We want to bid for the regional public health labs. They buy by tender, about 200 machines a year, and what they need is a benchtop washer for microplates: it empties the wells of a plate and refills them with wash liquid, over and over, between the steps of an immunoassay. It has to take 96-well and 384-well plates to ANSI/SLAS 1 and 4 (127.76 x 85.48 mm, 14.4 high, 0.2 kg full), with nothing to reset by hand between them. Emptying and refilling 96 wells of 0.3 ml should take no more than 15 s; 384 may take longer. Somebody will leave a lid on or pick the wrong format, and that mustn't bend anything or crack the plate.

It shares a crowded bench: at most 450 wide and 600 deep with its own hoses and mains connector on, not counting bottles and the hoses to them, and 250 high to go under a shelf. One person carries it, so 10 kg at most with its wash bottle. Power is 230 V through a C14 inlet, 50 W. The labs already have a pump with air and vacuum, a waste bottle and a trap; plan on wash liquid at 0.5 bar. Their computers talk through a DE-9 serial port. Salt buffer, detergent and disinfectant get everywhere, and neither a spill on top nor a burst hose inside may reach the mains. The tender asks for IEC 61010-1, and for a machine their own technicians can clean and repair with hand tools: whatever touches liquid must come off, be brushed through, and go back without readjusting.

We mill, turn, cut and bend sheet, and assemble here. Outside firms do moulding, casting, forging, extrusion, printing, rubber, springs, coatings, films and circuit boards, so pick what suits.

## Design

**What 15 seconds and two formats ask for**

A head with one row of eight needles would dip twelve times. At 17 mm down and up at 20 mm/s, each dip takes 1.7 s, so dipping alone takes 20 s. I serve the whole plate at once, with 96 needles on the 9 mm pitch.

A 384-well plate has a 4.5 mm pitch. A head of 384 needles would miss the 96-well format: four needles would stand 3.2 mm from a well's middle, in its wall. So 96 needles visit a 384-well plate in four places, 2.25 mm to each side in x and y. The controller does this, and nobody resets anything.

**Two heads side by side**

One head could both suck and fill, but two 4 mm channels within each 9 mm row leave walls of 0.5 mm. I use two heads, 81 mm apart with 1 mm between them, and carry the plate from a loading place at the left to one and then the other. The price is stroke: 146 mm to the suction head, 227 mm to the dispense head, 230 mm in all. The front wall carries this stroke out 107 mm beyond the housing, so the loading place is open to the hand.

**Carrying the plate**

At 150 mm/s a screw of 2 mm lead would turn at 4,500 rpm, so the transfer uses a GT2 belt, 640 mm long, on a 20-tooth pulley. At 1 A the NEMA 17 motor gives 0.2 N m, or 31 N on a radius of 6.4 mm; I count on 26 N at most. Speeding up 0.4 kg in 0.1 s takes 0.6 N, and the rest is reserve for friction.

The plate's middle hangs 86 mm in front of the wall on a size 9 stainless guide. If screws alone placed the parts, their play would tilt it. The rail therefore lies in a milled seat 9.05 mm wide, and the carrier bar grips its blocks between shoulders 20.05 mm apart. The blocks' steel bodies span 73 mm, so 0.05 mm of play tilts the 63 mm needle field by 0.04 mm. The needle tips stop about 0.4 mm above the well floors.

**Shifting half a pitch**

The transfer makes the x shift itself. For y, a motor on the carrier would hang 42 mm of bulk on a 6 mm frame and trail a cable over 230 mm. Instead both heads stand on a slide that moves 3 mm each way on two guides, driven by a NEMA 17 motor with a Tr8 x 2 screw. A pin in a slot ends the stroke both ways.

**Dipping without force**

The lift uses the same motor and screw. At 0.35 A it gives 0.07 N m; 2π x 0.07 / 0.002 is 220 N, and a third of that, about 70 N, is useful. A suction needle is a 1.2 x 0.8 mm tube standing out 25 mm, and it buckles at about 62 N. Were the head fixed to the nut, one needle on a lid could fold.

So the suction head only rests on the nut. If it lands on something, the nut runs on below it and the needles bear the head's weight, an estimated 6.5 N, plus under 1 N from the hose. The float is 14 mm. A lid 2 mm above the plate is met after 4.6 mm, which leaves 13.1 mm to the deepest dip, 17.7 mm. The fine lead holds the head without current. The motor stands below and behind the heads, so no part of the drive rises above the heads.

**Heads that a brush can pass through**

Each head has eight channels, 4 mm wide, 5 mm high and 112 mm long, joined by a cross channel at the hose. Drilled from the front, they would be 134 mm deep, 33 diameters. I mill them from below and shut them with a cemented needle plate 8 mm thick. Each needle stops on a shoulder 1 mm below the plate's face, so none stands in a channel, and eight front plugs open the channels for a brush.

At an estimated 20 ml/s, each dispense needle of 0.5 mm bore takes about 2,300 Pa in friction. The cross channel runs at 0.4 m/s, a dynamic head of 80 Pa, so the wells should fill evenly if the needles match: 2% in bore makes 8% in flow.

The heads are PVC: it cements well and stands bleach, while acrylic crazes in alcohol. Four hundred heads a year don't carry a mould. The front 151 mm of the suction head overhangs its arm and weighs 3.7 N taken as solid; it sags by 3.7 x 151³ / (8 x 3,000 x 53,700), or about 0.01 mm, perhaps 0.03 mm after years of creep. Two M4 screws hold each head through steel sleeves, whose spigots enter reamed seats in the arm over bonded shims. It comes back level and in place.

**Liquid by air, waste by vacuum**

With air on the bench, a liquid pump would only add wear. A regulator puts 0.5 bar on a 0.8 litre bottle, and bought diaphragm valves, closed without current, pass wash, rinse and vacuum. Sealed valves could only be flushed, so these have a bonnet that unscrews once the coil is off, and a brush reaches the bores; they may cost more.

Should the regulator stick open, the pump's full pressure would reach the bottle, so a relief valve sits between the air port and its elbow. It opens at 0.9 bar and is to pass 1 litre of free air a second at 1.2 bar. The 0.8 mm throttle in its inlet lets through 0.5 mm² x 9 bar x 0.2, or 0.9 litres a second, even from a pump at 8 bar. While the wells fill, the throttle costs about 0.03 bar. Heads use hose of 8 mm bore; the vacuum hose inside has a 3 mm wall against collapse.

**A wet side and a dry side**

Base and walls are milled PVC, which salt doesn't touch; a moulded housing needs large tools for 200 sets. The cover is bent, powder-coated aluminium. A sheet wall at y = 247 mm, bedded in silicone and pressed 1.3 mm into a foam strip under the cover, shuts off the mains supply and main board. Three slots of 40 x 8 mm drain the wet side. The cover laps the rear panel, so a spill drips off 8 mm behind it. The mains connector stands 45 mm out, where such drips would land on it, so a rubber strip 8 mm high along the cover's rear edge turns a spill to the front and sides. If the bottle's 0.8 litre is tipped out in 4 s, it leaves over 0.44 m of edge and stands (0.0002 / (1.7 x 0.44))^(2/3) m deep, about 4 mm. One closed polyester film covers keys and display.

Motor, sensor and valve leads and the sensing tubes pass four membrane grommets, and the lift's leads have slack for the index stroke. The transfer motor is bolted to PVC, so it carries current only while the plate moves.

**Building and repairing it**

The base gets its dowels and guides first. The slide, with towers, lift and arms, is built aside and set on its blocks; the front wall follows with its whole belt drive. Then come the valve bracket, side walls, valves, splash wall with the main board, rear panel, and cover with the display board, and the heads last. Four screws free the cover, and the valves unscrew from above. A belt is changed through a cover outside the housing, with the motor unscrewed.

**Check against the brief**

- Both formats, no resetting: met. The 384 places take 2.25 of the slide's 3 mm and 229.3 of the carrier's 230 mm.
- 15 s for 96 wells: to be tested. The moves from loading to filling take 3.2 s plus ramps, and filling 28.8 ml about 1.4 s; the suction time is open.
- Lid or wrong format: to be tested with real plates. The float has room for anything up to 2.9 mm above a standard plate.
- Width 450: met, about 394 over the bottle's air elbow. Depth 600: met, about 507 with the mains connector. Height 250: met, about 225 over the cover's rubber strip.
- 10 kg: I budgeted 7.2 kg with the bottle; the pieces add up to an estimated 8.2 kg, or 9 kg with the bottle full. That is over my budget, and hoses, leads and cord come on top: to be weighed, and above 10 kg the base and side walls must lose material.
- 50 W: met. Drivers and two valves draw 0.9 A at 24 V, with 1 W for logic, about 23 W before the supply's own losses.
- C14, DE-9: met. 0.5 bar: the regulator reaches 0.7 bar; the polypropylene bottle is to be pressure-tested at 2 bar, well above the 1.2 bar that the relief valve allows.
- Spills and burst hose, IEC 61010-1: to be tested, first with a spill against the strip at the cover's rear edge.
- Salt and disinfectant: missed. The PVC stands them, but all the milled and sheet aluminium apart from the painted covers is bare and needs anodising, with the earth points masked, the guides' 420 steel pits and needs a coating, and bleach attacks the acetal plugs, which must become PVC.
- Cleaning: met for the heads' channels and the valves; missed for the bonded needles, which can be flushed but not brushed. I'd ask the labs whether a wire through each needle will do. If not, needles that come out and go back to the same height have to be worked out; the model that follows doesn't have them, and until this is settled it isn't to be released. Hoses and fittings come off too, but the bottle's sintered filter must give way to a mesh that can be brushed. Refitting the heads: met by the spigots and bonded shims; 0.03 mm of play over 30 mm moves the front needles by 0.15 mm, and a 384-well leaves about 1 mm. Repair by hand tools: to be tested, the belt first.

Weak spots that stay open: no axis has an encoder, so lost steps show only at the next homing, which has to come before each plate. All three motors stand on the wet side and need splash covers, which aren't in the model yet. The plate has 0.5 mm of side play in its nest, or 0.26 mm each way of that 1 mm. There is a stop key but no emergency button; the risk assessment has to settle whether the open carrier, with up to 26 N, needs one. With no priming trough, the dispense head is primed into a spare plate, which I'd put to the labs too.

design.py (build123d, millimetres) builds the pieces and their assembly, and ends with product, the parts list, where each made piece names the folder of its shop programs. Its other words: bodies: what moves as one, the first standing still; joins: how the copies of a body hold; joints: a tree, each at 0 in the pose drawn; after: joints that move first; holds_by: the pair that keeps a setting, or hand, or load; stops: copies that meet at the end of a range; couples: gears, screws, belts and cables; cables: drawn only; order: each copy with the way it comes from, and how far; show: about six seconds of the product at work; beside: lies by the product; in_place: wound, tied or threaded where it sits; carries: the load of its use; yearly: how many are made in a year; spec: the ratings, loads, sizes and flows of such a product; aside: pushed off its place meanwhile; drives: what moves each axis; tools: tool points with their payload; unit: two parts of one bought reducer or screw. Part 1 of 4:

FILE: design.py
"""Benchtop washer for 96-well and 384-well microplates, with separate suction and dispense heads.

A belt carries the plate frame along the front wall (transfer). Both heads stand on a slide that shifts them
by half a 384-well pitch (index), and the suction head dips its needles into the wells (lift). That head only
rests on the lift's nut (float), so the needles never bear more than its weight.
x runs right from the housing's left edge, y back from the front wall, z up from the bench."""

import math
from functools import cache

from build123d import *


# ---------------------------------------------------------------- Standard sizes
PITCH = {3: 0.5, 4: 0.7, 6: 1, 10: 1, 12: 1}  # ISO 261; M10 and M12 are fine
CLEAR = {3: 3.4, 4: 4.5}  # ISO 273, medium
CLOSE_M3 = 3.2  # ISO 273, fine
COUNTERBORE = {3: 6.5, 4: 8}
COUNTERSINK = {3: 6.8, 4: 9.1}  # for ISO 10642
PRESS_IN, PRESS_IN_M4 = 4.2, 5.4  # shanks of M3 and M4 clinch nuts and standoffs
DRILL_POINT = 0.3  # length of a 118 degree point, in diameters
PRESS, LOCATE, SLIP = -0.03, 0.01, 0.03  # reamed holes for dowels
PIN_D, PIN_L = 3, 10  # ISO 2338: the dowels of frame and towers
LEAD_IN = 0.5
WELL_PITCH, ROWS, COLUMNS = 9, 8, 12  # ANSI/SLAS 4
MOTOR_SIDE, MOTOR_LENGTH, MOTOR_HOLES, MOTOR_PILOT = 42.3, 34, 31, 22  # NEMA 17
MOTOR_LEAD_OUT = 28.6  # from the flange to where the leads leave
RAIL_PITCH, RAIL_WIDE, RAIL_HIGH, RAIL_SEAT, BLOCK_WIDE, GUIDE_HIGH = 20, 9, 6.5, 3, 20, 10  # size 9 miniature guide
SHORT_BLOCK_L, LONG_BLOCK_L = 28.9, 39.9  # its blocks
BLOCK_ACROSS, SHORT_BLOCK_ALONG, LONG_BLOCK_ALONG = 15, 10, 16  # their tapped holes
RAIL_SUNK, BLOCK_SUNK, GUIDE_PLAY, SEAT_LEAD_IN = 1, 1.5, 0.05, 0.3  # rails and blocks lie between milled shoulders, so that no axis is set by the play of its screws
RAIL_GROOVE, BLOCK_GROOVE = RAIL_WIDE + GUIDE_PLAY, BLOCK_WIDE + GUIDE_PLAY
SCREW_D, SCREW_LEAD, SCREW_LENGTH, NUT_BARREL, NUT_CIRCLE = 8, 2, 60, 10.2, 16  # Tr8 x 2 with flanged nut
BELT_PITCH, BELT_WIDE, PULLEY_TEETH = 2, 6, 20  # GT2
PULLEY_R = PULLEY_TEETH * BELT_PITCH / (2 * math.pi)
SENSOR_HOLES, SENSOR_T, MAGNET_D, MAGNET_T = 11, 3, 6, 3

# ---------------------------------------------------------------- Housing
WIDTH, DEPTH, HEIGHT = 248, 298, 217
FOOT_H, BASE_T = 6, 16
DECK = FOOT_H + BASE_T
SHEET, THIN_SHEET, THICK_SHEET, FILM, THICK_BEND = 2, 1.5, 3, 0.5, 4
WALL_T, WALL_LEFT, WALL_TOP, WALL_POCKET_R = 20, -107, 126, 4.5
SIDE_T, SIDE_INSET = 10, 7
SIDE_X = (SIDE_INSET + SIDE_T / 2, WIDTH - SIDE_INSET - SIDE_T / 2)
INSIDE_LEFT, INSIDE_RIGHT, INSIDE_BACK = SIDE_INSET + SIDE_T, WIDTH - SIDE_INSET - SIDE_T, DEPTH - SHEET
SLOPE, NOSE_Y, NOSE_Z, LIP = 24, 16, 138.5, 12
SIN, COS, TAN = (f(math.radians(SLOPE)) for f in (math.sin, math.cos, math.tan))
SLOPE_FACE = Plane((0, NOSE_Y, NOSE_Z), x_dir=(1, 0, 0), z_dir=(0, -SIN, COS))  # its y runs up the slope
HEAD_OPENING = (33, 214, 38.5)  # left, right, up the slope
COVER_SCREW_UP, COVER_SCREW_Y = 42, 232
EAVE_Y, EAVE, EAVE_SLOPE = DEPTH + 2, 14, 60  # the cover laps the rear panel, and a spill drips off 8 behind it, clear of vents and inlet
WALL_SCREW_X, WALL_DOWEL_X = (40, 124, 208), (70, 178)
SIDE_SCREW_Y, SIDE_DOWEL_Y = (50, 160, 260), (80, 220)
REAR_SCREW_Z = (45, 195)
DOWEL_D, DOWEL_L, DOWEL_OUT = 4, 12, 5
DOWEL_PRESS_DEEP, DOWEL_SLIP_DEEP = DOWEL_L - DOWEL_OUT + 1, DOWEL_OUT + 2
BASE_BORE_DEEP = 5
BASE_POCKETS, BASE_POCKET_DEEP = [(96, 189, 47, 119), (48, 197, 140, 251), (32, 176, 266, 288)], 10
DRAIN, DRAIN_X, DRAIN_Y = (40, 8), (75, 123, 171), 236  # slots before the splash wall: the 40 ml a second of a burst hose stand 2 deep
MAINS_DRAIN, MAINS_DRAIN_D = (186, 280), 8  # under the supply
FEET = [(x, y) for x in (20, WIDTH - 20) for y in (20, DEPTH - 14)]
FRONT_SCREW_Z, FRONT_BORE_DEEP, ANGLE_SCREW_X = 33, 5, (96, 152)
ANGLE_WIDE, ANGLE_LEGS, ANGLE_FOOT = 80, (18, 24), [(110, 37), (138, 37)]
SIDE_POCKETS, SIDE_POCKET_DEEP = [(44, 236, 46, 102), (128, 196, 134, 178), (256, 274, 56, 184)], 7
SPLASH_Y, SPLASH_GROOVE, SPLASH_FOOT = 247, (2.5, 3), 19
SPLASH_SEAL, SEAL_SQUEEZE = (10, 4), 1.3  # a foam strip under the cover, which the wall's top edge squeezes by a third: wide, thick
SPLASH_SCREWS = [(x, SPLASH_Y + 12) for x in WALL_SCREW_X]
SPILL_STRIP, SPILL_STRIP_Y = (8, 8), 293.5  # wide, high; on the cover's flat, between the top panel and the rear bend
GROMMET_HOLE, GROMMETS = 20, {"motors": (74, 58), "sensors": (120, 58), "tubes": (84, 196), "valves": (40, 196)}

# ---------------------------------------------------------------- Keypad (x, and distance up the slope)
KEYPAD = (27, 221, 77, 178)
KEY_UP, KEY_X, KEY_SIZE = 100, (49, 99, 178, 198), 17
KEYPAD_T, OVERLAY_T, EMBOSS, EMBOSS_TAPER = 0.125, 0.28, 0.25, 70  # stock films; the keys are pillows in one closed overlay
KEY_PAD, KEY_HOLE = 14, 15  # the pad lies 0.25 over its switch, which clicks when the pillow stands as far in as it stood out
DISPLAY_X, DISPLAY_OPENING = 74, (30, 17)
WINDOW_SIZE, WINDOW_T = (DISPLAY_OPENING[0], 22), 2.5  # stands 0.4 over the digits, which take a finger's push
TOP_PANEL = (28, 220, 203, 289)
PORT_LABEL = (90, 272, 130, 144)
BOARD_T, STANDOFF_L = 1.6, 10
DISPLAY_BOARD = (30, 218, KEY_UP - 17, KEY_UP + 17)
DISPLAY_POSTS = [(35, KEY_UP - 8), (113, KEY_UP + 8), (164, KEY_UP - 8), (213, KEY_UP + 8)]
DISPLAY_SOCKET = (150, KEY_UP + 6)

# ---------------------------------------------------------------- Transfer axis
LOAD_X, TRANSFER = -56, 230
PLATE_Y = -86
RAIL_Z, RAIL_LEFT, RAIL_LENGTH = 106, -106, 330
CHANNEL, CHANNEL_DEEP = (226, 92, 119), GUIDE_HIGH - RAIL_SUNK  # right end, bottom, top
RAIL_HOLE_X = [RAIL_LEFT + 5 + k * RAIL_PITCH for k in range(17)]
RAIL_SCREW_X = RAIL_HOLE_X[:-1]  # the last hole lies over a screw of the motor
STRIP_RIGHT, STRIP_WIDE, STRIP_T = 185, 8, 4  # a tapped steel strip behind the wall takes the rail's screws
BLOCK_X = (-27, 27)
BELT_Y, BELT_Z, IDLER_X, PULLEY_X = 13, 77.5, -93, 207  # for a belt of 640
BELT_SPAN = PULLEY_X - IDLER_X
BELT_FLOOR, BELT_POCKET = 7.5, (-103, 219, 66, 89)
CLAMP_WIDE, CLAMP_FRONT, CLAMP_BACK, CLAMP_BOTTOM, CLAMP_MAGNET_Z = 24, 8, 17, 79, 89
BUMPER_D, BUMPER_T, OVERRUN = 6, 2, 1
WINDOW = (LOAD_X - CLAMP_WIDE / 2 - OVERRUN - BUMPER_T, LOAD_X + TRANSFER + CLAMP_WIDE / 2 + OVERRUN + BUMPER_T, BELT_POCKET[2], 100)
REBATE, REBATE_PLAY = (-105, WINDOW[1], 56, 113), 0.3  # takes the idler cover and the belt cover
IDLER_COVER_SCREWS, BELT_COVER_SCREWS = ([(RAIL_HOLE_X[k] + RAIL_PITCH / 2, z) for k in holes for z in (61, RAIL_Z)] for holes in ((0, 3), (7, 13)))
REBATE_SCREWS = IDLER_COVER_SCREWS + BELT_COVER_SCREWS
STRIP_SCREW_X = sorted([x for x in RAIL_SCREW_X if x < STRIP_RIGHT] + [x for x, z in REBATE_SCREWS if z == RAIL_Z])
IDLER_BORE, IDLER_PIN_DEEP, IDLER_HOLE_DEEP, IDLER_END_PLAY = 5, 4, 4.5, 0.1
IDLER_PIN_L = IDLER_PIN_DEEP + WALL_T - SHEET - BELT_FLOOR - IDLER_END_PLAY  # to its shoulder
IDLER_SPIGOT, IDLER_COVER_HOLE = (4, 3), 4.1
MOTOR_SPACER, MOTOR_PLATE, MOTOR_SLOTS, TENSION = 10, (42, 68), (28, 57), 2
MOTOR_PLATE_SPOTS = [(a * MOTOR_SLOTS[0] / 2, b * MOTOR_SLOTS[1] / 2) for a in (-1, 1) for b in (-1, 1)]
MOTOR_SPOTS = [(a * MOTOR_HOLES / 2, b * MOTOR_HOLES / 2) for a in (-1, 1) for b in (-1, 1)]
TRANSFER_MOTOR_Y = WALL_T + MOTOR_SPACER + THICK_SHEET
TRANSFER_SENSOR_X = 162  # on over the last 6 of the stroke and off elsewhere, so it tells the way home
FRAME_Z, FRAME_T, FRAME_WIDE, FRAME_FRONT = 97, 6, 97, 70
NEST, NEST_DEEP, LEDGE = (86, 128.3), 3, 3  # for an ANSI/SLAS 1 plate, 85.48 x 127.76
NEST_LEAD_IN, NEST_SLANT = 2.5, 20  # depth, and degrees from upright: too steep for a plate to perch on
GUARD_RELIEF = (3.5, 16, 1.5)  # in the frame's left rail, under the guard pin: wide, long, deep
BAR_WIDE, BAR_T, BAR_BOTTOM, BAR_TOP, BAR_LEDGE = 84, 5.5, 92.5, 118, 20
BAR_NOTCH = (26, 10, 6.5)  # between the lugs on the two blocks: wide, deep, radius
BAR_RELIEF = 36  # between the two lower shoulders, beside the tongue
TONGUE_WIDE, TONGUE_TOP, CLAMP_SCREW_X, CLAMP_SCREW_Z = 22, 99, (-5.5, 5.5), 96
FRAME_BACK = -BAR_T - PLATE_Y
FRAME_SCREW_X, FRAME_DOWEL_X, FRAME_FIX_Y = (-37, 37), (-26, 26), -13
BAR_SCREW_X = [x + a * SHORT_BLOCK_ALONG / 2 for x in BLOCK_X for a in (-1, 1)]
BAR_SCREW_Z = RAIL_Z + BLOCK_ACROSS / 2
SPRING_X, SPRING_SCREW_Y, SPRING_NOTCH = (-13, 13), 76, (12, 5)
SPRING_T, SPRING_WIDE, SPRING_R, SPRING_PRELOAD = 0.3, 7, 1.2, 8  # the last in degrees
SPRING_HIGH = 11  # a tall loop, so that each spring presses with about 3.5 N
SPRING_STOP = NEST[1] / 2 - 1  # where the leg rests until a plate pushes it back by 0.5
SPRING_LEG = SPRING_STOP - SPRING_SCREW_Y + SPRING_T / 2
SPRING_LINE = [(4, SPRING_T / 2), (-5.5, SPRING_T / 2), (-5.5, SPRING_HIGH), (-9.5, SPRING_HIGH), (SPRING_LEG, 0), (SPRING_LEG, -5)]

# ---------------------------------------------------------------- Heads
SUCTION_X, SUCTION_Z, SUCTION_SIDES = 90, 146, (-54, 40)  # middle of the needles, underside, sides
DISPENSE_X, DISPENSE_Z, DISPENSE_SIDES = 171, 132, (-40, 40)
HEAD_FRONT, HEAD_BACK, HEAD_T, HEAD_CORNER, HEAD_EDGE = -161, 47, 19, 2, 1
HEAD_SCREW_Y, HEAD_BORE, HEAD_BORE_DEEP = (0, 30), 11, 5
# Each head screw clamps a steel sleeve, not the PVC; the sleeves' spigots bring the head back to its place on the arm
SLEEVE_D, SLEEVE_GRIP, SLEEVE_BORE, SLEEVE_FLANGE, SLEEVE_LEAD_IN = 9, 0.06, 4.3, (10.8, 1), 0.3
SPIGOT_D, SPIGOT_L, SPIGOT_SEAT_DEEP = 6, 2.8, 3
ROW_X = [(k - (ROWS - 1) / 2) * WELL_PITCH for k in range(ROWS)]
COLUMN_Y = [(k - (COLUMNS - 1) / 2) * WELL_PITCH for k in range(COLUMNS)]
NEEDLE_SPOTS = [(x, y) for x in ROW_X for y in COLUMN_Y]
NEEDLE_PLATE, NEEDLE_PLATE_T, NEEDLE_PLATE_PLAY = (-35, 35, -142, -20), 8, 0.1
GROOVE_WIDE, GROOVE_TOP, GROOVE_FRONT = 4, 13, -139  # about the section of the plugs' bores: a head holds 20 ml
CROSS_Y, CROSS_WIDE, HEAD_PORT_Z = -29, 10, 9.5  # the hose's bore reaches below the channels' floor
SUCTION_NEEDLE, DISPENSE_NEEDLE = (1.2, 25), (0.9, 10)  # diameter, and length below the underside
NEEDLE_WALL, NEEDLE_PLAY, NEEDLE_SEAT = 0.2, 0.05, 7  # each needle stops on a shoulder in its plate, so the channels are free for a brush
SUCTION_MOUTH, DISPENSE_MOUTH = 0.8, 0.6  # through that shoulder. The dispense mouths lie in the floor, so that air blows the head empty
RIDGE = (2, 102, 1)  # lifts the suction mouths over the floor, so that no waste runs back: wide, long, high
PLUG_Z, PLUG_BORE, PLUG_THREAD, PLUG_TAP_DEEP = 11, 4.4, 6, 11
PLUG_L, PLUG_HEAD, PLUG_RIM, PLUG_STEM = GROOVE_FRONT - HEAD_FRONT, 7, 0.4, 4.3
PLUG_THREAD_SPAN, PLUG_SEAL, PLUG_SEAL_GROOVE, PLUG_SLOT = (3, 9), 18, (2.8, 1.5), (1.5, 1)
GUARD_PIN, GUARD_PIN_D, GUARD_PIN_L, GUARD_PIN_DEEP, GUARD_HOLE = (-50, -146), 4, 35, 9.5, 4.1
ARM_WIDE, ARM_T, ARM_FRONT, ARM_LEG, ARM_DROP = 24, 10, -10, 15, 62
ARM_BLOCK_DROP, ARM_CROSS_Y, ARM_CROSS_DROP = 45, 40, (20, 28)
SHIM = (6.1, 20, 0.2)  # one at each head screw, chosen to level the needle tips over the plate, and bonded to the arm
ARM_SLOT_FRONT, ARM_SLOT_PLAY, ARM_SLOT_DEEP = ARM_FRONT - 4, 0.4, ARM_T + SHIM[2]
ARM_X = (SUCTION_X + sum(SUCTION_SIDES) / 2, DISPENSE_X + sum(DISPENSE_SIDES) / 2)
LONG_BLOCK_SPOTS = [(a * BLOCK_ACROSS / 2, b * LONG_BLOCK_ALONG / 2) for a in (-1, 1) for b in (-1, 1)]

# ---------------------------------------------------------------- Index and lift axes
INDEX, LIFT = (-3, 3), (-18, 8)
FLOAT = 14  # how far the suction head can stay behind its nut: enough to land on a lid at any depth that is asked for
DIP_96, DIP_384 = -17, -17.7  # the needle tips stand 0.4 above the well floors
STOP_SCREW, STOP_SCREW_L, STOP_THREAD = (-14, 8), 40, 8  # from the lift's screw; set once, at the works, for the deepest wells
STOP_PIN, STOP_PIN_D, STOP_PIN_L, STOP_SLOT_WIDE = (178, 40), 6, 24, 10  # stands in a slot of the slide, and ends the index stroke both ways
SHORT_RAIL, SHORT_RAIL_SCREWS = 80, (-30, 30)
INDEX_RAIL_X, INDEX_RAIL_Y, INDEX_RAIL_Z = (55, 200), 65, DECK - RAIL_SUNK
INDEX_BLOCK_SEATS, GROOVE_RUN_OUT = (BLOCK_GROOVE, BLOCK_WIDE + 1), 4  # the left block squares the slide; the right one finds its place in a wider seat
SLIDE_Z, SLIDE_T, SEAT_DEEP, SEAT_PLAY, SEAT_ROOM = INDEX_RAIL_Z + GUIDE_HIGH - BLOCK_SUNK, 6, 1.5, 0.1, 5
SLIDE_TOP, SEAT_Z = SLIDE_Z + SLIDE_T, SLIDE_Z + SLIDE_T - SEAT_DEEP
SLIDE_OUTLINE = [(42, 29, 5), (213, 29, 5), (213, 91, 5), (175, 116, 5), (100, 116, 5), (42, 91, 5)]
SLIDE_WINDOW, SPOT_FACE = (106, 146, 44, 82), (6, 1)
LIFT_RAIL_Y = HEAD_BACK - BLOCK_SUNK + GUIDE_HIGH
TOWER_Y, TOWER_T, TOWER_TOP, TOWER_FOOT_X = LIFT_RAIL_Y - RAIL_SUNK, 12, 140, (-6, 6)
TOWER_FOOT, TOWER_DOWEL_X, TOWER_DOWEL_DEEP = (32, 9), (-11.5, 11.5), 6  # wide, high; two dowels hold each tower square to the slide, within 0.1 at the head's nose
LIFT_RAIL_Z, LIFT_SENSOR_Z, LIFT_MAGNET_Y = 97, 119, -2
TOP_STOP = (BLOCK_ACROSS / 2, SUCTION_Z - ARM_BLOCK_DROP + LIFT[1] + LONG_BLOCK_L / 2 + 5.5 / 2)  # the head of an M3 screw beside the rail keeps the block on it
LIFT_SCREW, LIFT_POST = (122, 63), 40
LIFT_MOTOR_Z = SLIDE_TOP + LIFT_POST
LIFT_NUT_PLAY, INDEX_NUT_PLAY = 1.1, 0.5  # each way: the lift's nut floats sideways under its bracket, and the index nut is clamped where its screw holds it
BRACKET_T, BRACKET_THIN, BRACKET_STEP = 16, 6, -7
SHOULDER_D, SHOULDER_L, SHOULDER_THREAD = 4, BRACKET_THIN + FLOAT, (0.8, 4)  # a shoulder screw in a radial slot keeps the nut from turning, and ends the float
BRACKET_Z = SUCTION_Z - sum(ARM_CROSS_DROP) / 2 - BRACKET_T / 2
BRACKET_LEFT, BRACKET_FLAT, BRACKET_BOSS = ARM_X[0] + ARM_WIDE / 2 - LIFT_SCREW[0], -18, 13
BRACKET_FRONT = HEAD_BACK - ARM_LEG - LIFT_SCREW[1]
BRACKET_OUTLINE = [(BRACKET_LEFT, BRACKET_FRONT, 0), (-14, BRACKET_FRONT, 4), (BRACKET_BOSS, -10, 8), (BRACKET_BOSS, BRACKET_BOSS, 8),
                   (BRACKET_FLAT, BRACKET_BOSS, 3), (BRACKET_FLAT, -11, 5.5), (BRACKET_LEFT, -11, 0)]
INDEX_SCREW_X, INDEX_SCREW_Z, INDEX_MOTOR_Y = 151, 53, 140
NUT_BLOCK_Y, NUT_BLOCK_WIDE, NUT_BLOCK_TOP, NUT_BLOCK_FOOT_X = 100, 28, 66, (-9.5, 9.5)
INDEX_BRACKET_WIDE, INDEX_BRACKET_FOOT, INDEX_BRACKET_SCREW_X = 44, (72, 7), (-31, 31)  # two pins in the base square its foot to the rails
INDEX_BRACKET_Y = INDEX_MOTOR_Y - TOWER_T
INDEX_MAGNET, INDEX_SENSOR_Y = (85, 77), 96  # 2 over the sensor, which is on from the middle of the stroke to its rear end
INDEX_MAGNET_L, INDEX_MAGNET_SUNK = 5, 2.5

# ---------------------------------------------------------------- Liquid and air
PORT_Z, PORT_THREAD, BARB_THREAD = 119, 12, 10
DISPENSE_PORT_Y, AIR_PORT_Y, RINSE_PORT_Y, WASH_PORT_Y = (113 + 40 * k for k in range(4))
KNOB_Y, KNOB_Z, REGULATOR_HOLE = 218, 188, 14.5
RIGHT_PORTS = [(y, PORT_Z) for y in (DISPENSE_PORT_Y, AIR_PORT_Y, RINSE_PORT_Y, WASH_PORT_Y)]
# The waste bottle with its trap, and the pump for air and vacuum, stand apart and plug onto the left wall's tails; the gauge port takes a tube from the trap's dry side
SUCTION_PORT, WASTE_PORT, SUPPLY_PORT, GAUGE_PORT = (84, PORT_Z), (WASH_PORT_Y, PORT_Z), (KNOB_Y + 7, 150), (RINSE_PORT_Y, PORT_Z)
LEFT_PORTS = [SUCTION_PORT, WASTE_PORT, SUPPLY_PORT, GAUGE_PORT]
WIDE_TAIL, NARROW_TAIL = (8, 5.5), (6, 4)  # outside and bore: for the thick hoses, bore 8, and the thin ones, bore 5
FINE_TAIL, FINE_TAIL_L = (2.6, 1.2), 11  # for the sensing tube
SOCKET_HEX, SOCKET_TAIL, BARB_HEX, BARB_TAIL, ELBOW_AXIS, ELBOW_TAIL = 9, 16, 4, 16, 14, 24
RINSE_AIR = -75  # degrees from the wash bottle's air tail to the rinse bottle's
SUCTION_RISE = 30  # degrees: the suction elbow points up at its head, and their hose clears the front wall by 11 at the deepest dip
VALVE_AXIS, VALVE_REACH, VALVE_HIGH, TEE_REACH = 12, 28, 58, 18
VALVE_LUG, VALVE_HOLES = (24, 21, 3), [(-8, 17), (8, 17)]  # beside the coil, so that a valve is unscrewed from above
CLIP, CLIP_SEAT = (8, 9, 5), 2.5  # bore, outside, width; from the root of a tail
VALVE_DECK, VALVE_LEGS, VALVE_FOOT, VALVE_SPAN = PORT_Z - VALVE_AXIS, (50, 195), 17, (140, 245)
VALVE_FEET = [(x, y) for x in (VALVE_LEGS[0] - 10, VALVE_LEGS[1] + 10) for y in (147, 183)]
VALVES = [(155, WASH_PORT_Y, 180), (155, RINSE_PORT_Y, 180), (78, (SUCTION_PORT[0] + WASTE_PORT[0]) / 2, 90)]  # wash, rinse, vacuum: x, y, way of the flow
VALVE_SCREWS = [tuple(Vector(x, y) + Vector(hole).rotate(Axis.Z, way))[:2] for x, y, way in VALVES for hole in VALVE_HOLES]
TEE = (97, RINSE_PORT_Y)
BOTTLE, BOTTLE_D, BOTTLE_SHOULDER, BOTTLE_NECK, BOTTLE_TOP = (332, 133), 82, 160, 53, 208
CAP_Z, CAP_D, CAP_TOP, CAP_PORT, CAP_BARB, CAP_BOSS, CAP_ELBOW = 182, 62, 232, 7.5, 20, 5, 12
DIP_TAIL, FILTER_TOP = 14, 26
MARKER_L, HANGING_MARKER = 20, ((445, 88, 125), (0.4, 0, -1))

# ---------------------------------------------------------------- Rear panel and main board (x, z)
INLET, INLET_CUT, INLET_SCREWS = (195, 172), (27.5, 47.5), (-20, 20)  # IEC 60320 C14 with switch and fuse
SUPPLY, SUPPLY_HOLES = (186, 78), (62, 74)
SUPPLY_SPOTS = [(SUPPLY[0] + a * SUPPLY_HOLES[0] / 2, SUPPLY[1] + b * SUPPLY_HOLES[1] / 2) for a in (-1, 1) for b in (-1, 1)]
SERIAL, SERIAL_CUT, SERIAL_SCREWS = (36, 52), (20.5, 11.4), (-12.5, 12.5)  # DE-9 to IEC 60807-3, mounted from behind: the plug's shell enters the panel
JACK_POST = (5, 4, 5)  # across flats, height, stud: it ends level with the socket's nose
CLINCH_SPOTS = [(INLET[0] + x, INLET[1]) for x in INLET_SCREWS]
EARTH_STUDS, COVER_STUD, SPLASH_STUD = [(158, 160), (158, 202)], (70, 270), (186, 204)  # the cover's is x, y
VENT, VENTS = (3, 22), [(x, z) for x in range(76, 140, 8) for z in (52, 198)]
MAIN_BOARD_AT, MAIN_BOARD, MAIN_BOARD_EDGE = (142, 84), (120, 100), 5  # on the back of the splash wall, so that its leads need no slack
MAIN_POSTS = [(u, v) for u in (MAIN_BOARD_EDGE, MAIN_BOARD[0] - MAIN_BOARD_EDGE) for v in (MAIN_BOARD_EDGE, MAIN_BOARD[1] - MAIN_BOARD_EDGE)]
MAIN_POST_SPOTS = [(MAIN_BOARD_AT[0] - u, MAIN_BOARD_AT[1] + v) for u, v in MAIN_POSTS]
SOCKETS = {"transfer motor": (92, 9), "index motor": (68, 9), "lift motor": (44, 9), "transfer sensor": (9, 44), "index sensor": (9, 32), "lift sensor": (9, 20),
           "serial": (9, 58), "display": (32, 91), "vacuum valve": (108, 70), "rinse valve": (108, 60), "wash valve": (108, 50), "supply": (110, 26),
           "vacuum": (62, 86), "pressure": (80, 66)}  # on the main board
SOCKET_PITCH = 2.5  # JST XH
WALL_PLUG, WALL_PLUG_R = (170, 390), 19.7

X, Y, Z = Vector(1, 0, 0), Vector(0, 1, 0), Vector(0, 0, 1)
STANDING = (Align.CENTER, Align.CENTER, Align.MIN)
HANGING = (Align.CENTER, Align.CENTER, Align.MAX)


# ================================================================ Shared features
def at(point, up=Z, along=None):
    """A place whose z points along up, and its x along along."""
    up = Vector(up)
    return Location(Plane(origin=point, z_dir=up, x_dir=along or (Y if abs(up.X) > 0.9 else X)))


def rect(x0, x1, y0, y1, r=0):
    """The corners of a rectangle, each with its radius."""
    return [(x0, y0, r), (x1, y0, r), (x1, y1, r), (x0, y1, r)]


def centred(x, y, wide, high, r=0):
    return rect(x - wide / 2, x + wide / 2, y - high / 2, y + high / 2, r)


def symmetric(half):
    """The corners at +x, and their mirror images."""
    return half + [(-x, y, r) for x, y, r in half[::-1]]


def outline(corners):
    """A face from corners (x, y, radius)."""
    if sum(a[0] * b[1] - b[0] * a[1] for a, b in zip(corners, corners[1:] + corners[:1])) < 0:
        corners = corners[::-1]
    with BuildSketch() as face:
        Polygon(*[c[:2] for c in corners], align=None)
        for x, y, r in corners:
            if r:
                fillet(face.vertices().sort_by_distance((x, y, 0))[0], r)
    return face.sketch


def bent(line, thickness, radius):
    """The section of a sheet whose middle follows line, with this inside radius at each bend."""
    points = [Vector(*p) for p in line]
    ways = [(b - a).normalized() for a, b in zip(points, points[1:])]
    faces = {1: [], -1: []}
    for point, before, after in zip(points, ways[:1] + ways, ways + ways[-1:]):
        turn, out = before.cross(after).Z, Z.cross(before + after) / (1 + before.dot(after))
        for side, corners in faces.items():
            corner = point + out * (side * thickness / 2)
            corners.append((corner.X, corner.Y, 0 if abs(turn) < 1e-6 else radius + thickness * (turn * side < 0)))
    return outline(faces[1] + faces[-1][::-1])


def pocket(corners, z, depth, lead_in=0):
    """Sinks an outline from the level z; a negative depth goes up."""
    extrude(Pos(0, 0, z) * outline(corners), amount=depth, dir=-Z, mode=Mode.SUBTRACT)
    if lead_in:
        out = math.copysign(lead_in, depth)
        extrude(Pos(0, 0, z - out) * outline(corners), amount=out, taper=-45, mode=Mode.SUBTRACT)


@cache
def turned(*profile):
    """A solid of revolution about z from (radius, z) corners."""
    with BuildPart() as solid:
        with BuildSketch(Plane.XZ):
            Polygon(*profile, align=None)
        revolve(axis=Axis.Z)
    return solid.part


def drilled(d, depth):
    """A blind hole with the drill's point."""
    return turned((0, 0), (d / 2, 0), (d / 2, -depth), (0, -depth - DRILL_POINT * d))


def seat(d, depth):
    """A drilled or reamed hole with a lead-in, for a pin, magnet or pilot."""
    return turned((0, 0), (d / 2 + LEAD_IN, 0), (d / 2, -LEAD_IN), (d / 2, -depth), (0, -depth - DRILL_POINT * d))


def tap_drill(d, depth):
    """Diameter and depth of the hole under a blind thread."""
    return round(d - PITCH[d], 2), depth + 3 * PITCH[d]


def tapped(d, depth):
    """A blind thread at its major diameter, and the drilled hole below it."""
    core, deep = tap_drill(d, depth)
    return turned((0, 0), (d / 2, 0), (d / 2, -depth), (core / 2, -depth), (core / 2, -deep), (0, -deep - DRILL_POINT * core))


def cut(tool, places):
    with Locations(*places):
        add(tool, mode=Mode.SUBTRACT)


def through(d, spots, z=0):
    """Through holes along z."""
    with Locations(*[(x, y, z) for x, y in spots]):
        Hole(d / 2)


THREAD_DEEP = {3: 9, 4: 16}  # blind threads in PVC
SHORT_THREAD, BRACKET_FOOT_THREAD = 10, 11


# ================================================================ Housing
BASE_SCREWS = [(x, WALL_T / 2) for x in WALL_SCREW_X] + [(x, y) for x in SIDE_X for y in SIDE_SCREW_Y]
BASE_DOWELS = [(x, WALL_T / 2) for x in WALL_DOWEL_X] + [(x, y) for x in SIDE_X for y in SIDE_DOWEL_Y]
INDEX_RAIL_SCREWS = [(x, INDEX_RAIL_Y + y) for x in INDEX_RAIL_X for y in SHORT_RAIL_SCREWS]
INDEX_SENSOR_SCREWS = [(INDEX_MAGNET[0], INDEX_SENSOR_Y + a * SENSOR_HOLES / 2) for a in (-1, 1)]
INDEX_BRACKET_SPOTS = [(INDEX_SCREW_X + x, INDEX_BRACKET_Y + TOWER_T / 2) for x in INDEX_BRACKET_SCREW_X]
INDEX_BRACKET_PINS = [(INDEX_SCREW_X + x, INDEX_BRACKET_Y - DOWEL_D / 2) for x in INDEX_BRACKET_SCREW_X]
BASE_GROOVES = [centred(x, INDEX_RAIL_Y, RAIL_GROOVE, SHORT_RAIL + 2 * GROOVE_RUN_OUT, 3.5) for x in INDEX_RAIL_X]
BASE_FOOT_THREADS = ANGLE_FOOT + INDEX_BRACKET_SPOTS + VALVE_FEET + SPLASH_SCREWS
BASE_OUTLINE, BASE_HOLLOWS = rect(0, WIDTH, 0, DEPTH, 2), [rect(*hollow, 8) for hollow in BASE_POCKETS]
BASE_DRAINS, STOP_PIN_DEEP = [centred(x, DRAIN_Y, *DRAIN, 3.5) for x in DRAIN_X], DECK + STOP_PIN_L - SLIDE_TOP


def make_base():
    with BuildPart() as base:
        extrude(outline(BASE_OUTLINE), amount=BASE_T)
        for hollow in BASE_HOLLOWS:
            pocket(hollow, 0, -BASE_POCKET_DEEP)
        with Locations(*[at((x, y, 0), -Z) for x, y in BASE_SCREWS]):
            CounterBoreHole(CLEAR[4] / 2, COUNTERBORE[4] / 2, BASE_BORE_DEEP)
        cut(tapped(3, THREAD_DEEP[3]), [at((x, y, 0), -Z) for x, y in FEET])
        cut(seat(DOWEL_D, DOWEL_PRESS_DEEP), [(x, y, BASE_T) for x, y in BASE_DOWELS + INDEX_BRACKET_PINS])
        for groove in BASE_GROOVES:
            pocket(groove, BASE_T, RAIL_SUNK, SEAT_LEAD_IN)
        cut(tapped(3, THREAD_DEEP[3]), [(x, y, BASE_T - RAIL_SUNK) for x, y in INDEX_RAIL_SCREWS] + [(x, y, BASE_T) for x, y in INDEX_SENSOR_SCREWS])
        cut(tapped(4, BRACKET_FOOT_THREAD), [(x, y, BASE_T) for x, y in BASE_FOOT_THREADS])
        cut(seat(STOP_PIN_D, STOP_PIN_DEEP), [(*STOP_PIN, BASE_T)])
        for drain in BASE_DRAINS:
            pocket(drain, BASE_T, BASE_T)
        through(MAINS_DRAIN_D, [MAINS_DRAIN])
    return base.part


TRANSFER_MOTOR_SPOTS = [(PULLEY_X + x, BELT_Z + z) for x, z in MOTOR_PLATE_SPOTS]
WALL_OUTLINE = rect(WALL_LEFT, WIDTH, DECK, WALL_TOP, 1)
WALL_CHANNEL = rect(WALL_LEFT - 8, CHANNEL[0], *CHANNEL[1:], WALL_POCKET_R)
WALL_RAIL_SEAT, WALL_RAIL_LEAD_IN = (rect(*ends, RAIL_Z - RAIL_GROOVE / 2, RAIL_Z + RAIL_GROOVE / 2, 2) for ends in ((WALL_LEFT - 8, CHANNEL[0]), (WALL_LEFT - 2, CHANNEL[0] - 8)))
WALL_REBATE, WALL_POCKETS = rect(*REBATE, WALL_POCKET_R), [rect(*hollow, WALL_POCKET_R) for hollow in (BELT_POCKET, WINDOW)]
WALL_GROOVE = rect(WALL_LEFT - 8, REBATE[1], WINDOW[3] - 0.5, RAIL_Z + STRIP_WIDE / 2 + 1, WALL_POCKET_R)  # for the nut strip


def make_front_wall():
    """Lies face up: x and y are the machine's x and z."""
    with BuildPart() as wall:
        extrude(outline(WALL_OUTLINE), amount=-WALL_T)
        pocket(WALL_CHANNEL, 0, CHANNEL_DEEP)
        pocket(WALL_RAIL_LEAD_IN, -CHANNEL_DEEP, RAIL_SUNK, SEAT_LEAD_IN)
        pocket(WALL_RAIL_SEAT, -CHANNEL_DEEP, RAIL_SUNK)
        pocket(WALL_REBATE, -WALL_T, -SHEET)
        for hollow in WALL_POCKETS:
            pocket(hollow, -WALL_T, BELT_FLOOR - WALL_T)
        pocket(WALL_GROOVE, -WALL_T, -SHEET - STRIP_T)
        cut(drilled(IDLER_BORE, IDLER_HOLE_DEEP), [at((IDLER_X, BELT_Z, -BELT_FLOOR), -Z)])
        through(CLEAR[3], [(x, RAIL_Z) for x in STRIP_SCREW_X])
        through(3, [(x, RAIL_Z) for x in RAIL_SCREW_X if x > STRIP_RIGHT])
        through(4, [s for s in TRANSFER_MOTOR_SPOTS if s[1] > BELT_Z])
        cut(tapped(3, THREAD_DEEP[3]), [at((x, z, SHEET - WALL_T), -Z) for x, z in REBATE_SCREWS if z != RAIL_Z])
        cut(tapped(4, SHORT_THREAD), [at((x, z, -WALL_T), -Z) for x, z in TRANSFER_MOTOR_SPOTS if z < BELT_Z])
        with Locations(*[(x, FRONT_SCREW_Z, 0) for x in ANGLE_SCREW_X]):
            CounterSinkHole(CLEAR[4] / 2, COUNTERSINK[4] / 2, counter_sink_angle=90)
        with Locations(*[(x, FRONT_SCREW_Z, 0) for x in SIDE_X]):
            CounterBoreHole(CLEAR[4] / 2, COUNTERBORE[4] / 2, FRONT_BORE_DEEP)
        cut(tapped(4, THREAD_DEEP[4]), [at((x, DECK, -WALL_T / 2), -Y) for x in WALL_SCREW_X])
        cut(seat(DOWEL_D + SLIP, DOWEL_SLIP_DEEP), [at((x, DECK, -WALL_T / 2), -Y) for x in WALL_DOWEL_X])
    return wall.part


UNDER_NOSE = NOSE_Z - SHEET / COS
SIDE_OUTLINE = [(WALL_T, DECK, 0), (INSIDE_BACK, DECK, 0), (INSIDE_BACK, HEIGHT - SHEET, 0),
                (NOSE_Y + (HEIGHT - SHEET - UNDER_NOSE) / TAN, HEIGHT - SHEET, 6), (WALL_T, UNDER_NOSE + (WALL_T - NOSE_Y) * TAN, 0)]
SIDE_GROOVE = rect(SPLASH_Y + (THIN_SHEET - SPLASH_GROOVE[0]) / 2, SPLASH_Y + (THIN_SHEET + SPLASH_GROOVE[0]) / 2, DECK - 3, HEIGHT + 1)
SIDE_HOLLOWS = [rect(*hollow, 6) for hollow in SIDE_POCKETS]
SLOPE_SCREW = SLOPE_FACE.from_local_coords((0, COVER_SCREW_UP, -SHEET))
SIDE_THREADS = ([((y, DECK), (0, -1), THREAD_DEEP[4]) for y in SIDE_SCREW_Y] + [((WALL_T, FRONT_SCREW_Z), (-1, 0), 12)]
                + [((INSIDE_BACK, z), (1, 0), SHORT_THREAD + 2) for z in REAR_SCREW_Z]
                + [((SLOPE_SCREW.Y, SLOPE_SCREW.Z), (-SIN, COS), SHORT_THREAD + 2), ((COVER_SCREW_Y, HEIGHT - SHEET), (0, 1), SHORT_THREAD + 2)])  # M4 in the edges: mouth, way out, depth


def side_wall(inward, ports):
    """x and y are the machine's y and z; the inner face looks along inward in z."""
    with BuildPart() as wall:
        extrude(outline(SIDE_OUTLINE), amount=SIDE_T / 2, both=True)
        for hollow in SIDE_HOLLOWS:
            pocket(hollow, inward * SIDE_T / 2, inward * SIDE_POCKET_DEEP)
        pocket(SIDE_GROOVE, inward * SIDE_T / 2, inward * SPLASH_GROOVE[1])
        through(PORT_THREAD, ports)
        for mouth, out, depth in SIDE_THREADS:
            cut(tapped(4, depth), [at((*mouth, 0), (*out, 0), Z)])
        cut(seat(DOWEL_D + SLIP, DOWEL_SLIP_DEEP), [at((y, DECK, 0), -Y) for y in SIDE_DOWEL_Y])
    return wall.part


def make_left_wall():
    return side_wall(1, LEFT_PORTS)


def make_right_wall():
    with BuildPart() as wall:
        add(side_wall(-1, RIGHT_PORTS))
        through(REGULATOR_HOLE, [(KNOB_Y, KNOB_Z)])
    return wall.part


ANGLE_LINE = [(WALL_T + THICK_SHEET / 2, DECK + ANGLE_LEGS[0]), (WALL_T + THICK_SHEET / 2, DECK + THICK_SHEET / 2), (WALL_T + ANGLE_LEGS[1], DECK + THICK_SHEET / 2)]


def make_wall_angle():
    with BuildPart() as angle:
        extrude(Plane.YZ * bent(ANGLE_LINE, THICK_SHEET, THICK_BEND), amount=ANGLE_WIDE / 2, both=True)
        through(CLEAR[4], [(x - WIDTH / 2, y) for x, y in ANGLE_FOOT], DECK)
        with Locations(*[at((x - WIDTH / 2, WALL_T, FRONT_SCREW_Z), -Y) for x in ANGLE_SCREW_X]):
            Hole(PRESS_IN_M4 / 2, 2 * THICK_SHEET)
    return angle.part


MID_NOSE, EAVE_WAY = NOSE_Z - SHEET / 2 / COS, Y.rotate(Axis.X, -EAVE_SLOPE)
COVER_LINE = [(NOSE_Y + SHEET / 2, NOSE_Z - LIP), (NOSE_Y + SHEET / 2, MID_NOSE + SHEET / 2 * TAN),
              (NOSE_Y + (HEIGHT - SHEET / 2 - MID_NOSE) / TAN, HEIGHT - SHEET / 2), (EAVE_Y, HEIGHT - SHEET / 2),
              (EAVE_Y + EAVE * EAVE_WAY.Y, HEIGHT - SHEET / 2 + EAVE * EAVE_WAY.Z)]
WINDOW_PLAY, COVER_CORNER = 0.5, 2
KEY_OPENINGS = [centred(x, KEY_UP, KEY_HOLE, KEY_HOLE, 2) for x in KEY_X]
COVER_OPENINGS = [centred(DISPLAY_X, KEY_UP, WINDOW_SIZE[0] + WINDOW_PLAY, WINDOW_SIZE[1] + WINDOW_PLAY, 1), *KEY_OPENINGS]


def make_cover():
    with BuildPart() as cover:
        extrude(Plane.YZ * bent(COVER_LINE, SHEET, SHEET), amount=WIDTH)
        with BuildSketch(SLOPE_FACE):
            add(outline(rect(*HEAD_OPENING[:2], -20, HEAD_OPENING[2], COVER_CORNER)))
            for opening in COVER_OPENINGS:
                add(outline(opening))
            with Locations(*DISPLAY_POSTS):
                Circle(PRESS_IN / 2)
            with Locations(*[(x, COVER_SCREW_UP) for x in SIDE_X]):
                Circle(CLEAR[4] / 2)
        extrude(amount=-LIP - SHEET, mode=Mode.SUBTRACT)
        fillet(cover.edges().filter_by(Axis.Y).group_by(Axis.Z)[0] + cover.edges().filter_by(Axis((0, 0, 0), X.cross(EAVE_WAY))), COVER_CORNER)
        through(CLEAR[4], [(x, COVER_SCREW_Y) for x in SIDE_X], HEIGHT)
        through(4, [COVER_STUD], HEIGHT)
    return cover.part


REAR_OUTLINE = rect(0, WIDTH, DECK, HEIGHT - SHEET, 2)
REAR_SCREWS = [(x, z) for x in SIDE_X for z in REAR_SCREW_Z]
SERIAL_SPOTS = [(SERIAL[0] + x, SERIAL[1]) for x in SERIAL_SCREWS]
SERIAL_END = [(SERIAL_CUT[0] / 2, SERIAL_CUT[1] / 2, 2), (SERIAL_CUT[0] / 2, CLOSE_M3 / 2, 0), (SERIAL_SCREWS[1] + CLOSE_M3 / 2, CLOSE_M3 / 2, 1.5)]  # a quarter, with its post's ear
SERIAL_OPENING = [(SERIAL[0] + a * x, SERIAL[1] + b * z, r) for a, b in ((1, -1), (1, 1), (-1, 1), (-1, -1)) for x, z, r in SERIAL_END[::-a * b]]
REAR_OPENINGS = [centred(*INLET, *INLET_CUT, 1.5), SERIAL_OPENING] + [centred(*spot, *VENT, 1.4) for spot in VENTS]


def make_rear_panel():
    with BuildPart() as panel:
        with BuildSketch():
            add(outline(REAR_OUTLINE))
            for opening in REAR_OPENINGS:
                add(outline(opening), mode=Mode.SUBTRACT)
        extrude(amount=SHEET)
        through(CLEAR[4], REAR_SCREWS)
        through(CLEAR[3], SUPPLY_SPOTS)
        through(PRESS_IN, CLINCH_SPOTS)
        through(4, EARTH_STUDS)
    return panel.part


SPLASH_TOP = HEIGHT - SHEET - SPLASH_SEAL[1] + SEAL_SQUEEZE
SPLASH_LINE = [(SPLASH_Y + THIN_SHEET / 2, SPLASH_TOP), (SPLASH_Y + THIN_SHEET / 2, DECK + THIN_SHEET / 2), (SPLASH_Y + SPLASH_FOOT, DECK + THIN_SHEET / 2)]
SPLASH_EDGE, SPLASH_NOTCH, SPLASH_NOTCH_HIGH = INSIDE_LEFT - SPLASH_GROOVE[1] + 0.5, INSIDE_LEFT + 0.25, 8


def make_splash_wall():
    """Its foot is bedded in silicone, and so are its edges, up to the top of the side walls' grooves; its top edge presses into the cover's seal."""
    with BuildPart() as wall:
        extrude(Plane.YZ.offset(SPLASH_EDGE) * bent(SPLASH_LINE, THIN_SHEET, THIN_SHEET), amount=WIDTH - 2 * SPLASH_EDGE)
        with BuildSketch(Plane.XZ.offset(-SPLASH_Y + 1)):
            add(outline(rect(0, SPLASH_NOTCH, 0, DECK + SPLASH_NOTCH_HIGH, THIN_SHEET)))
            add(outline(rect(WIDTH - SPLASH_NOTCH, WIDTH, 0, DECK + SPLASH_NOTCH_HIGH, THIN_SHEET)))
            with Locations(*GROMMETS.values()):
                Circle(GROMMET_HOLE / 2)
            with Locations(*MAIN_POST_SPOTS):
                Circle(PRESS_IN / 2)
            with Locations(SPLASH_STUD):
                Circle(4 / 2)
        extrude(amount=-SPLASH_FOOT - 2, mode=Mode.SUBTRACT)
        through(CLEAR[4], SPLASH_SCREWS, DECK)
    return wall.part


VALVE_LINE = [(VALVE_LEGS[0] - VALVE_FOOT, DECK + THIN_SHEET / 2), (VALVE_LEGS[0] + THIN_SHEET / 2, DECK + THIN_SHEET / 2),
              (VALVE_LEGS[0] + THIN_SHEET / 2, VALVE_DECK - THIN_SHEET / 2), (VALVE_LEGS[1] - THIN_SHEET / 2, VALVE_DECK - THIN_SHEET / 2),
              (VALVE_LEGS[1] - THIN_SHEET / 2, DECK + THIN_SHEET / 2), (VALVE_LEGS[1] + VALVE_FOOT, DECK + THIN_SHEET / 2)]


def make_valve_bracket():
    with BuildPart() as bracket:
        extrude(Plane.XZ.offset(-VALVE_SPAN[1]) * bent(VALVE_LINE, THIN_SHEET, THIN_SHEET), amount=VALVE_SPAN[1] - VALVE_SPAN[0])
        through(CLEAR[4], VALVE_FEET + [TEE], VALVE_DECK)
        through(PRESS_IN, VALVE_SCREWS, VALVE_DECK)
    return bracket.part


# ================================================================ Keypad and labels
KEYPAD_OUTLINE = rect(*KEYPAD, 0.5)  # the formed film is trimmed by straight cuts, so its corners are only nipped
KEY_FIELDS = [centred(x, KEY_UP, KEY_SIZE, KEY_SIZE, 2.5) for x in KEY_X]
KEYPAD_OPENINGS = [centred(DISPLAY_X, KEY_UP, *DISPLAY_OPENING, 1), *KEY_FIELDS]
KEY_OUTLINE, WINDOW_OUTLINE = centred(0, 0, KEY_PAD, KEY_PAD, 1.5), centred(0, 0, *WINDOW_SIZE, 1)
TOP_PANEL_OUTLINE, PORT_LABEL_OUTLINE = rect(*TOP_PANEL, 1.5), rect(*PORT_LABEL, 1.5)


def make_keypad():
    """The spacer under the overlay, adhesive on both faces. It leaves the keys free to flex."""
    with BuildPart() as film:
        extrude(outline(KEYPAD_OUTLINE), amount=KEYPAD_T)
        for opening in KEYPAD_OPENINGS:
            pocket(opening, KEYPAD_T, KEYPAD_T)
    return film.part


def pillows(z, mode=Mode.ADD):
    for field in KEY_FIELDS:
        extrude(Pos(0, 0, z) * outline(field), amount=EMBOSS, taper=EMBOSS_TAPER, mode=mode)


def make_overlay():
    """One clear film without an opening: it shuts keys and display against buffer and disinfectant."""
    with BuildPart() as film:
        extrude(outline(KEYPAD_OUTLINE), amount=OVERLAY_T)
        pillows(OVERLAY_T)
        pillows(0, Mode.SUBTRACT)
    return film.part


def make_key():
    """Bonded under its pillow, it takes the rub of the switch's stem."""
    with BuildPart() as key:
        extrude(outline(KEY_OUTLINE), amount=KEYPAD_T)
    return key.part


def make_display_window():
    with BuildPart() as window:
        extrude(outline(WINDOW_OUTLINE), amount=WINDOW_T)
    return window.part


def make_top_panel():
    with BuildPart() as film:
        extrude(outline(TOP_PANEL_OUTLINE), amount=FILM)
    return film.part


def make_port_label():
    with BuildPart() as film:
        extrude(outline(PORT_LABEL_OUTLINE), amount=FILM)
    return film.part

def make_display_board():
    with BuildPart() as board:
        extrude(outline(rect(*DISPLAY_BOARD)), amount=BOARD_T)
        through(CLOSE_M3, DISPLAY_POSTS)
    return board.part


def make_main_board():
    with BuildPart() as board:
        Box(*MAIN_BOARD, BOARD_T, align=Align.MIN)
        through(CLOSE_M3, MAIN_POSTS)
    return board.part


# ================================================================ Transfer axis
def rebate_cover(end, seam):
    """From one end of the rebate to the seam at the left wall's outer face."""
    return [(x, z, WALL_POCKET_R if x == end else 1) for x, z, r in rect(*sorted((end, seam)), REBATE[2] + REBATE_PLAY, REBATE[3] - REBATE_PLAY)]


IDLER_COVER_OUTLINE = rebate_cover(REBATE[0] + REBATE_PLAY, SIDE_INSET - 2 * REBATE_PLAY)
BELT_COVER_OUTLINE = rebate_cover(REBATE[1] - REBATE_PLAY, SIDE_INSET)
TRANSFER_SENSOR_SCREWS = [(TRANSFER_SENSOR_X + a * SENSOR_HOLES / 2, CLAMP_MAGNET_Z) for a in (-1, 1)]


def make_belt_cover():
    with BuildPart() as cover:
        extrude(outline(BELT_COVER_OUTLINE), amount=SHEET)
        through(CLEAR[3], BELT_COVER_SCREWS)
        through(3, TRANSFER_SENSOR_SCREWS)
    return cover.part


def make_idler_cover():
    """Comes off outside the housing, and bares idler and belt clamp: with the motor unscrewed, a new belt is fed in from here."""
    with BuildPart() as cover:
        extrude(outline(IDLER_COVER_OUTLINE), amount=SHEET)
        through(CLEAR[3], IDLER_COVER_SCREWS)
        through(IDLER_COVER_HOLE, [(IDLER_X, BELT_Z)])
    return cover.part


def make_nut_strip():
    """Its z = 0 lies flush with the floor of the rebate."""
    with BuildPart() as strip:
        extrude(outline(rect(RAIL_LEFT, STRIP_RIGHT, -STRIP_WIDE / 2, STRIP_WIDE / 2)), amount=STRIP_T)
        through(3, [(x, 0) for x in STRIP_SCREW_X])
    return strip.part


def make_idler_pin():
    """Borne at both ends, and shut in between the wall and the idler cover."""
    with BuildPart() as pin:
        Cylinder((IDLER_BORE - SLIP) / 2, IDLER_PIN_L, align=STANDING)
        with Locations((0, 0, IDLER_PIN_L)):
            Cylinder(IDLER_SPIGOT[0] / 2, IDLER_SPIGOT[1], align=STANDING)
        rims = pin.edges().filter_by(GeomType.CIRCLE).sort_by(Axis.Z)
        chamfer([rims[0], rims[-1]], LEAD_IN)
    return pin.part


MOTOR_PLATE_OUTLINE, PILOT_HOLE = centred(0, 0, *MOTOR_PLATE, 3), MOTOR_PILOT + 0.3


def make_motor_plate():
    with BuildPart() as plate:
        with BuildSketch():
            add(outline(MOTOR_PLATE_OUTLINE))
            with Locations(*MOTOR_PLATE_SPOTS):
                SlotCenterToCenter(2 * TENSION, CLEAR[4], mode=Mode.SUBTRACT)
        extrude(amount=THICK_SHEET)
        through(PILOT_HOLE, [(0, 0)])
        through(CLEAR[3], MOTOR_SPOTS)
    return plate.part


def make_lift_plate():
    """Carries the lift motor on its four posts."""
    with BuildPart() as plate:
        extrude(outline(MOTOR_PLATE_OUTLINE), amount=THICK_SHEET)
        through(CLEAR[4], MOTOR_PLATE_SPOTS)
        through(PILOT_HOLE, [(0, 0)])
        through(CLEAR[3], MOTOR_SPOTS)
    return plate.part


CLAMP_THREAD, BAR_HIGH = 7.5, BAR_TOP - BAR_BOTTOM
BAR_HALF = [(BAR_WIDE / 2, 0, 0), (BAR_WIDE / 2, BAR_HIGH, 0), (BAR_NOTCH[0] / 2, BAR_HIGH, 0), (BAR_NOTCH[0] / 2, BAR_HIGH - BAR_NOTCH[1], BAR_NOTCH[2])]
BAR_OUTLINE = symmetric(BAR_HALF)
BAR_SHOULDERS = [RAIL_Z - BAR_BOTTOM + a * BLOCK_GROOVE / 2 for a in (-1, 1)]


def make_carrier_bar():
    """Stands on z = 0, with its back against the guide blocks at y = 0. Shoulders above and below the blocks hold the plate level."""
    with BuildPart() as bar:
        extrude(Plane.XZ.offset(-BLOCK_SUNK) * outline(BAR_OUTLINE), amount=BLOCK_SUNK + BAR_T)
        with BuildSketch(Plane.XZ):
            add(outline(rect(-BAR_WIDE / 2, BAR_WIDE / 2, *BAR_SHOULDERS)))
            add(outline(rect(-BAR_RELIEF / 2, BAR_RELIEF / 2, 0, BAR_SHOULDERS[0])))
        extrude(amount=-BLOCK_SUNK, mode=Mode.SUBTRACT)
        Box(BAR_WIDE, BAR_LEDGE, FRAME_Z - BAR_BOTTOM, align=(Align.CENTER, Align.MAX, Align.MIN))
        Box(TONGUE_WIDE, CLAMP_FRONT, TONGUE_TOP - BAR_BOTTOM, align=(Align.CENTER, Align.MIN, Align.MIN))
        through(3, [(x, FRAME_FIX_Y) for x in FRAME_SCREW_X])
        cut(seat(PIN_D + PRESS, FRAME_Z - BAR_BOTTOM), [(x, FRAME_FIX_Y, FRAME_Z - BAR_BOTTOM) for x in FRAME_DOWEL_X])
        with Locations(*[at((x, 0, BAR_SCREW_Z - BAR_BOTTOM), Y) for x in BAR_SCREW_X]):
            Hole(CLEAR[3] / 2)
        cut(tapped(3, CLAMP_THREAD), [at((x, CLAMP_FRONT, CLAMP_SCREW_Z - BAR_BOTTOM), Y) for x in CLAMP_SCREW_X])
    return bar.part


FRAME_OUTLINE = rect(-FRAME_WIDE / 2, FRAME_WIDE / 2, -FRAME_FRONT, FRAME_BACK, 2)
FRAME_NEST, FRAME_OPENING = centred(0, 0, *NEST, 2), centred(0, 0, NEST[0] - 2 * LEDGE, NEST[1] - 2 * LEDGE, 4)
FRAME_NOTCHES = [centred(x, SPRING_STOP + SPRING_NOTCH[1] / 2, *SPRING_NOTCH, 2) for x in SPRING_X]
FRAME_RELIEF = centred(-FRAME_WIDE / 2 - GUARD_RELIEF[0], GUARD_PIN[1] - PLATE_Y, 4 * GUARD_RELIEF[0], GUARD_RELIEF[1], 3.5)


def make_plate_frame():
    """The origin is under the middle of the plate."""
    with BuildPart() as frame:
        extrude(outline(FRAME_OUTLINE), amount=FRAME_T)
        pocket(FRAME_NEST, FRAME_T, NEST_DEEP)
        extrude(Pos(0, 0, FRAME_T - NEST_LEAD_IN) * outline(FRAME_NEST), amount=NEST_LEAD_IN, taper=-NEST_SLANT, mode=Mode.SUBTRACT)
        pocket(FRAME_RELIEF, FRAME_T, GUARD_RELIEF[2])
        for notch in FRAME_NOTCHES:
            pocket(notch, FRAME_T, FRAME_T)
        pocket(FRAME_OPENING, FRAME_T, FRAME_T)
        with Locations(*[(x, FRAME_FIX_Y - PLATE_Y, FRAME_T) for x in FRAME_SCREW_X]):
            CounterSinkHole(CLEAR[3] / 2, COUNTERSINK[3] / 2, counter_sink_angle=90)
        through(PIN_D + SLIP, [(x, FRAME_FIX_Y - PLATE_Y) for x in FRAME_DOWEL_X])
        through(3, [(x, SPRING_SCREW_Y) for x in SPRING_X])
    return frame.part


def make_plate_spring():
    """Its slant leads the plate in; its upright leg, preloaded against the notch, holds the plate to the front of the nest."""
    with BuildPart() as spring:
        extrude(Plane.YZ * bent(SPRING_LINE, SPRING_T, SPRING_R), amount=SPRING_WIDE / 2, both=True)
        through(CLOSE_M3, [(0, 0)])
    return spring.part


BELT_BACK, BELT_LAND, BELT_TOOTH = 0.38, 0.25, [(0.68, 0), (0.48, 0.47), (0.22, 0.71)]  # GT2, about the pitch line
CLAMP_SCREW_SEAT, CLAMP_SEAT_WIDE, CLAMP_PLAY = 3.5, 6, 0.15


def belt_teeth(start, count):
    """The toothed side of a straight run, as (along, outside the pitch line)."""
    flank = [(-u, -BELT_LAND - h) for u, h in BELT_TOOTH] + [(u, -BELT_LAND - h) for u, h in BELT_TOOTH[::-1]]
    return [(start + (k + 0.5) * BELT_PITCH + u, h) for k in range(count) for u, h in flank]


def make_belt_clamp():
    """x and y are the machine's x and z, from the belt's pitch line; it stands on its back, where the belt slips in."""
    line = BELT_Z + PULLEY_R
    with BuildPart() as clamp:
        extrude(outline(rect(-CLAMP_WIDE / 2, CLAMP_WIDE / 2, CLAMP_BOTTOM - line, TONGUE_TOP - line, 1)), amount=CLAMP_BACK - CLAMP_FRONT)
        teeth = [(u, h - CLAMP_PLAY, 0) for u, h in belt_teeth(-CLAMP_WIDE / 2 - BELT_PITCH, CLAMP_WIDE // BELT_PITCH + 2)]
        pocket(teeth + [(teeth[-1][0], BELT_BACK + CLAMP_PLAY, 0), (teeth[0][0], BELT_BACK + CLAMP_PLAY, 0)], 0, BELT_Y - BELT_WIDE / 2 - 0.3 - CLAMP_BACK)
        with BuildSketch():
            with Locations(*[(x, TONGUE_TOP - line) for x in CLAMP_SCREW_X]):
                SlotCenterToCenter(2 * (TONGUE_TOP - CLAMP_SCREW_Z), CLAMP_SEAT_WIDE, rotation=90)
        extrude(amount=CLAMP_SCREW_SEAT, mode=Mode.SUBTRACT)
        through(CLEAR[3], [(x, CLAMP_SCREW_Z - line) for x in CLAMP_SCREW_X])
        with Locations((0, CLAMP_MAGNET_Z - line, 0)):
            Cylinder(MAGNET_D / 2 + 0.1, MAGNET_T, align=STANDING, mode=Mode.SUBTRACT)
    return clamp.part
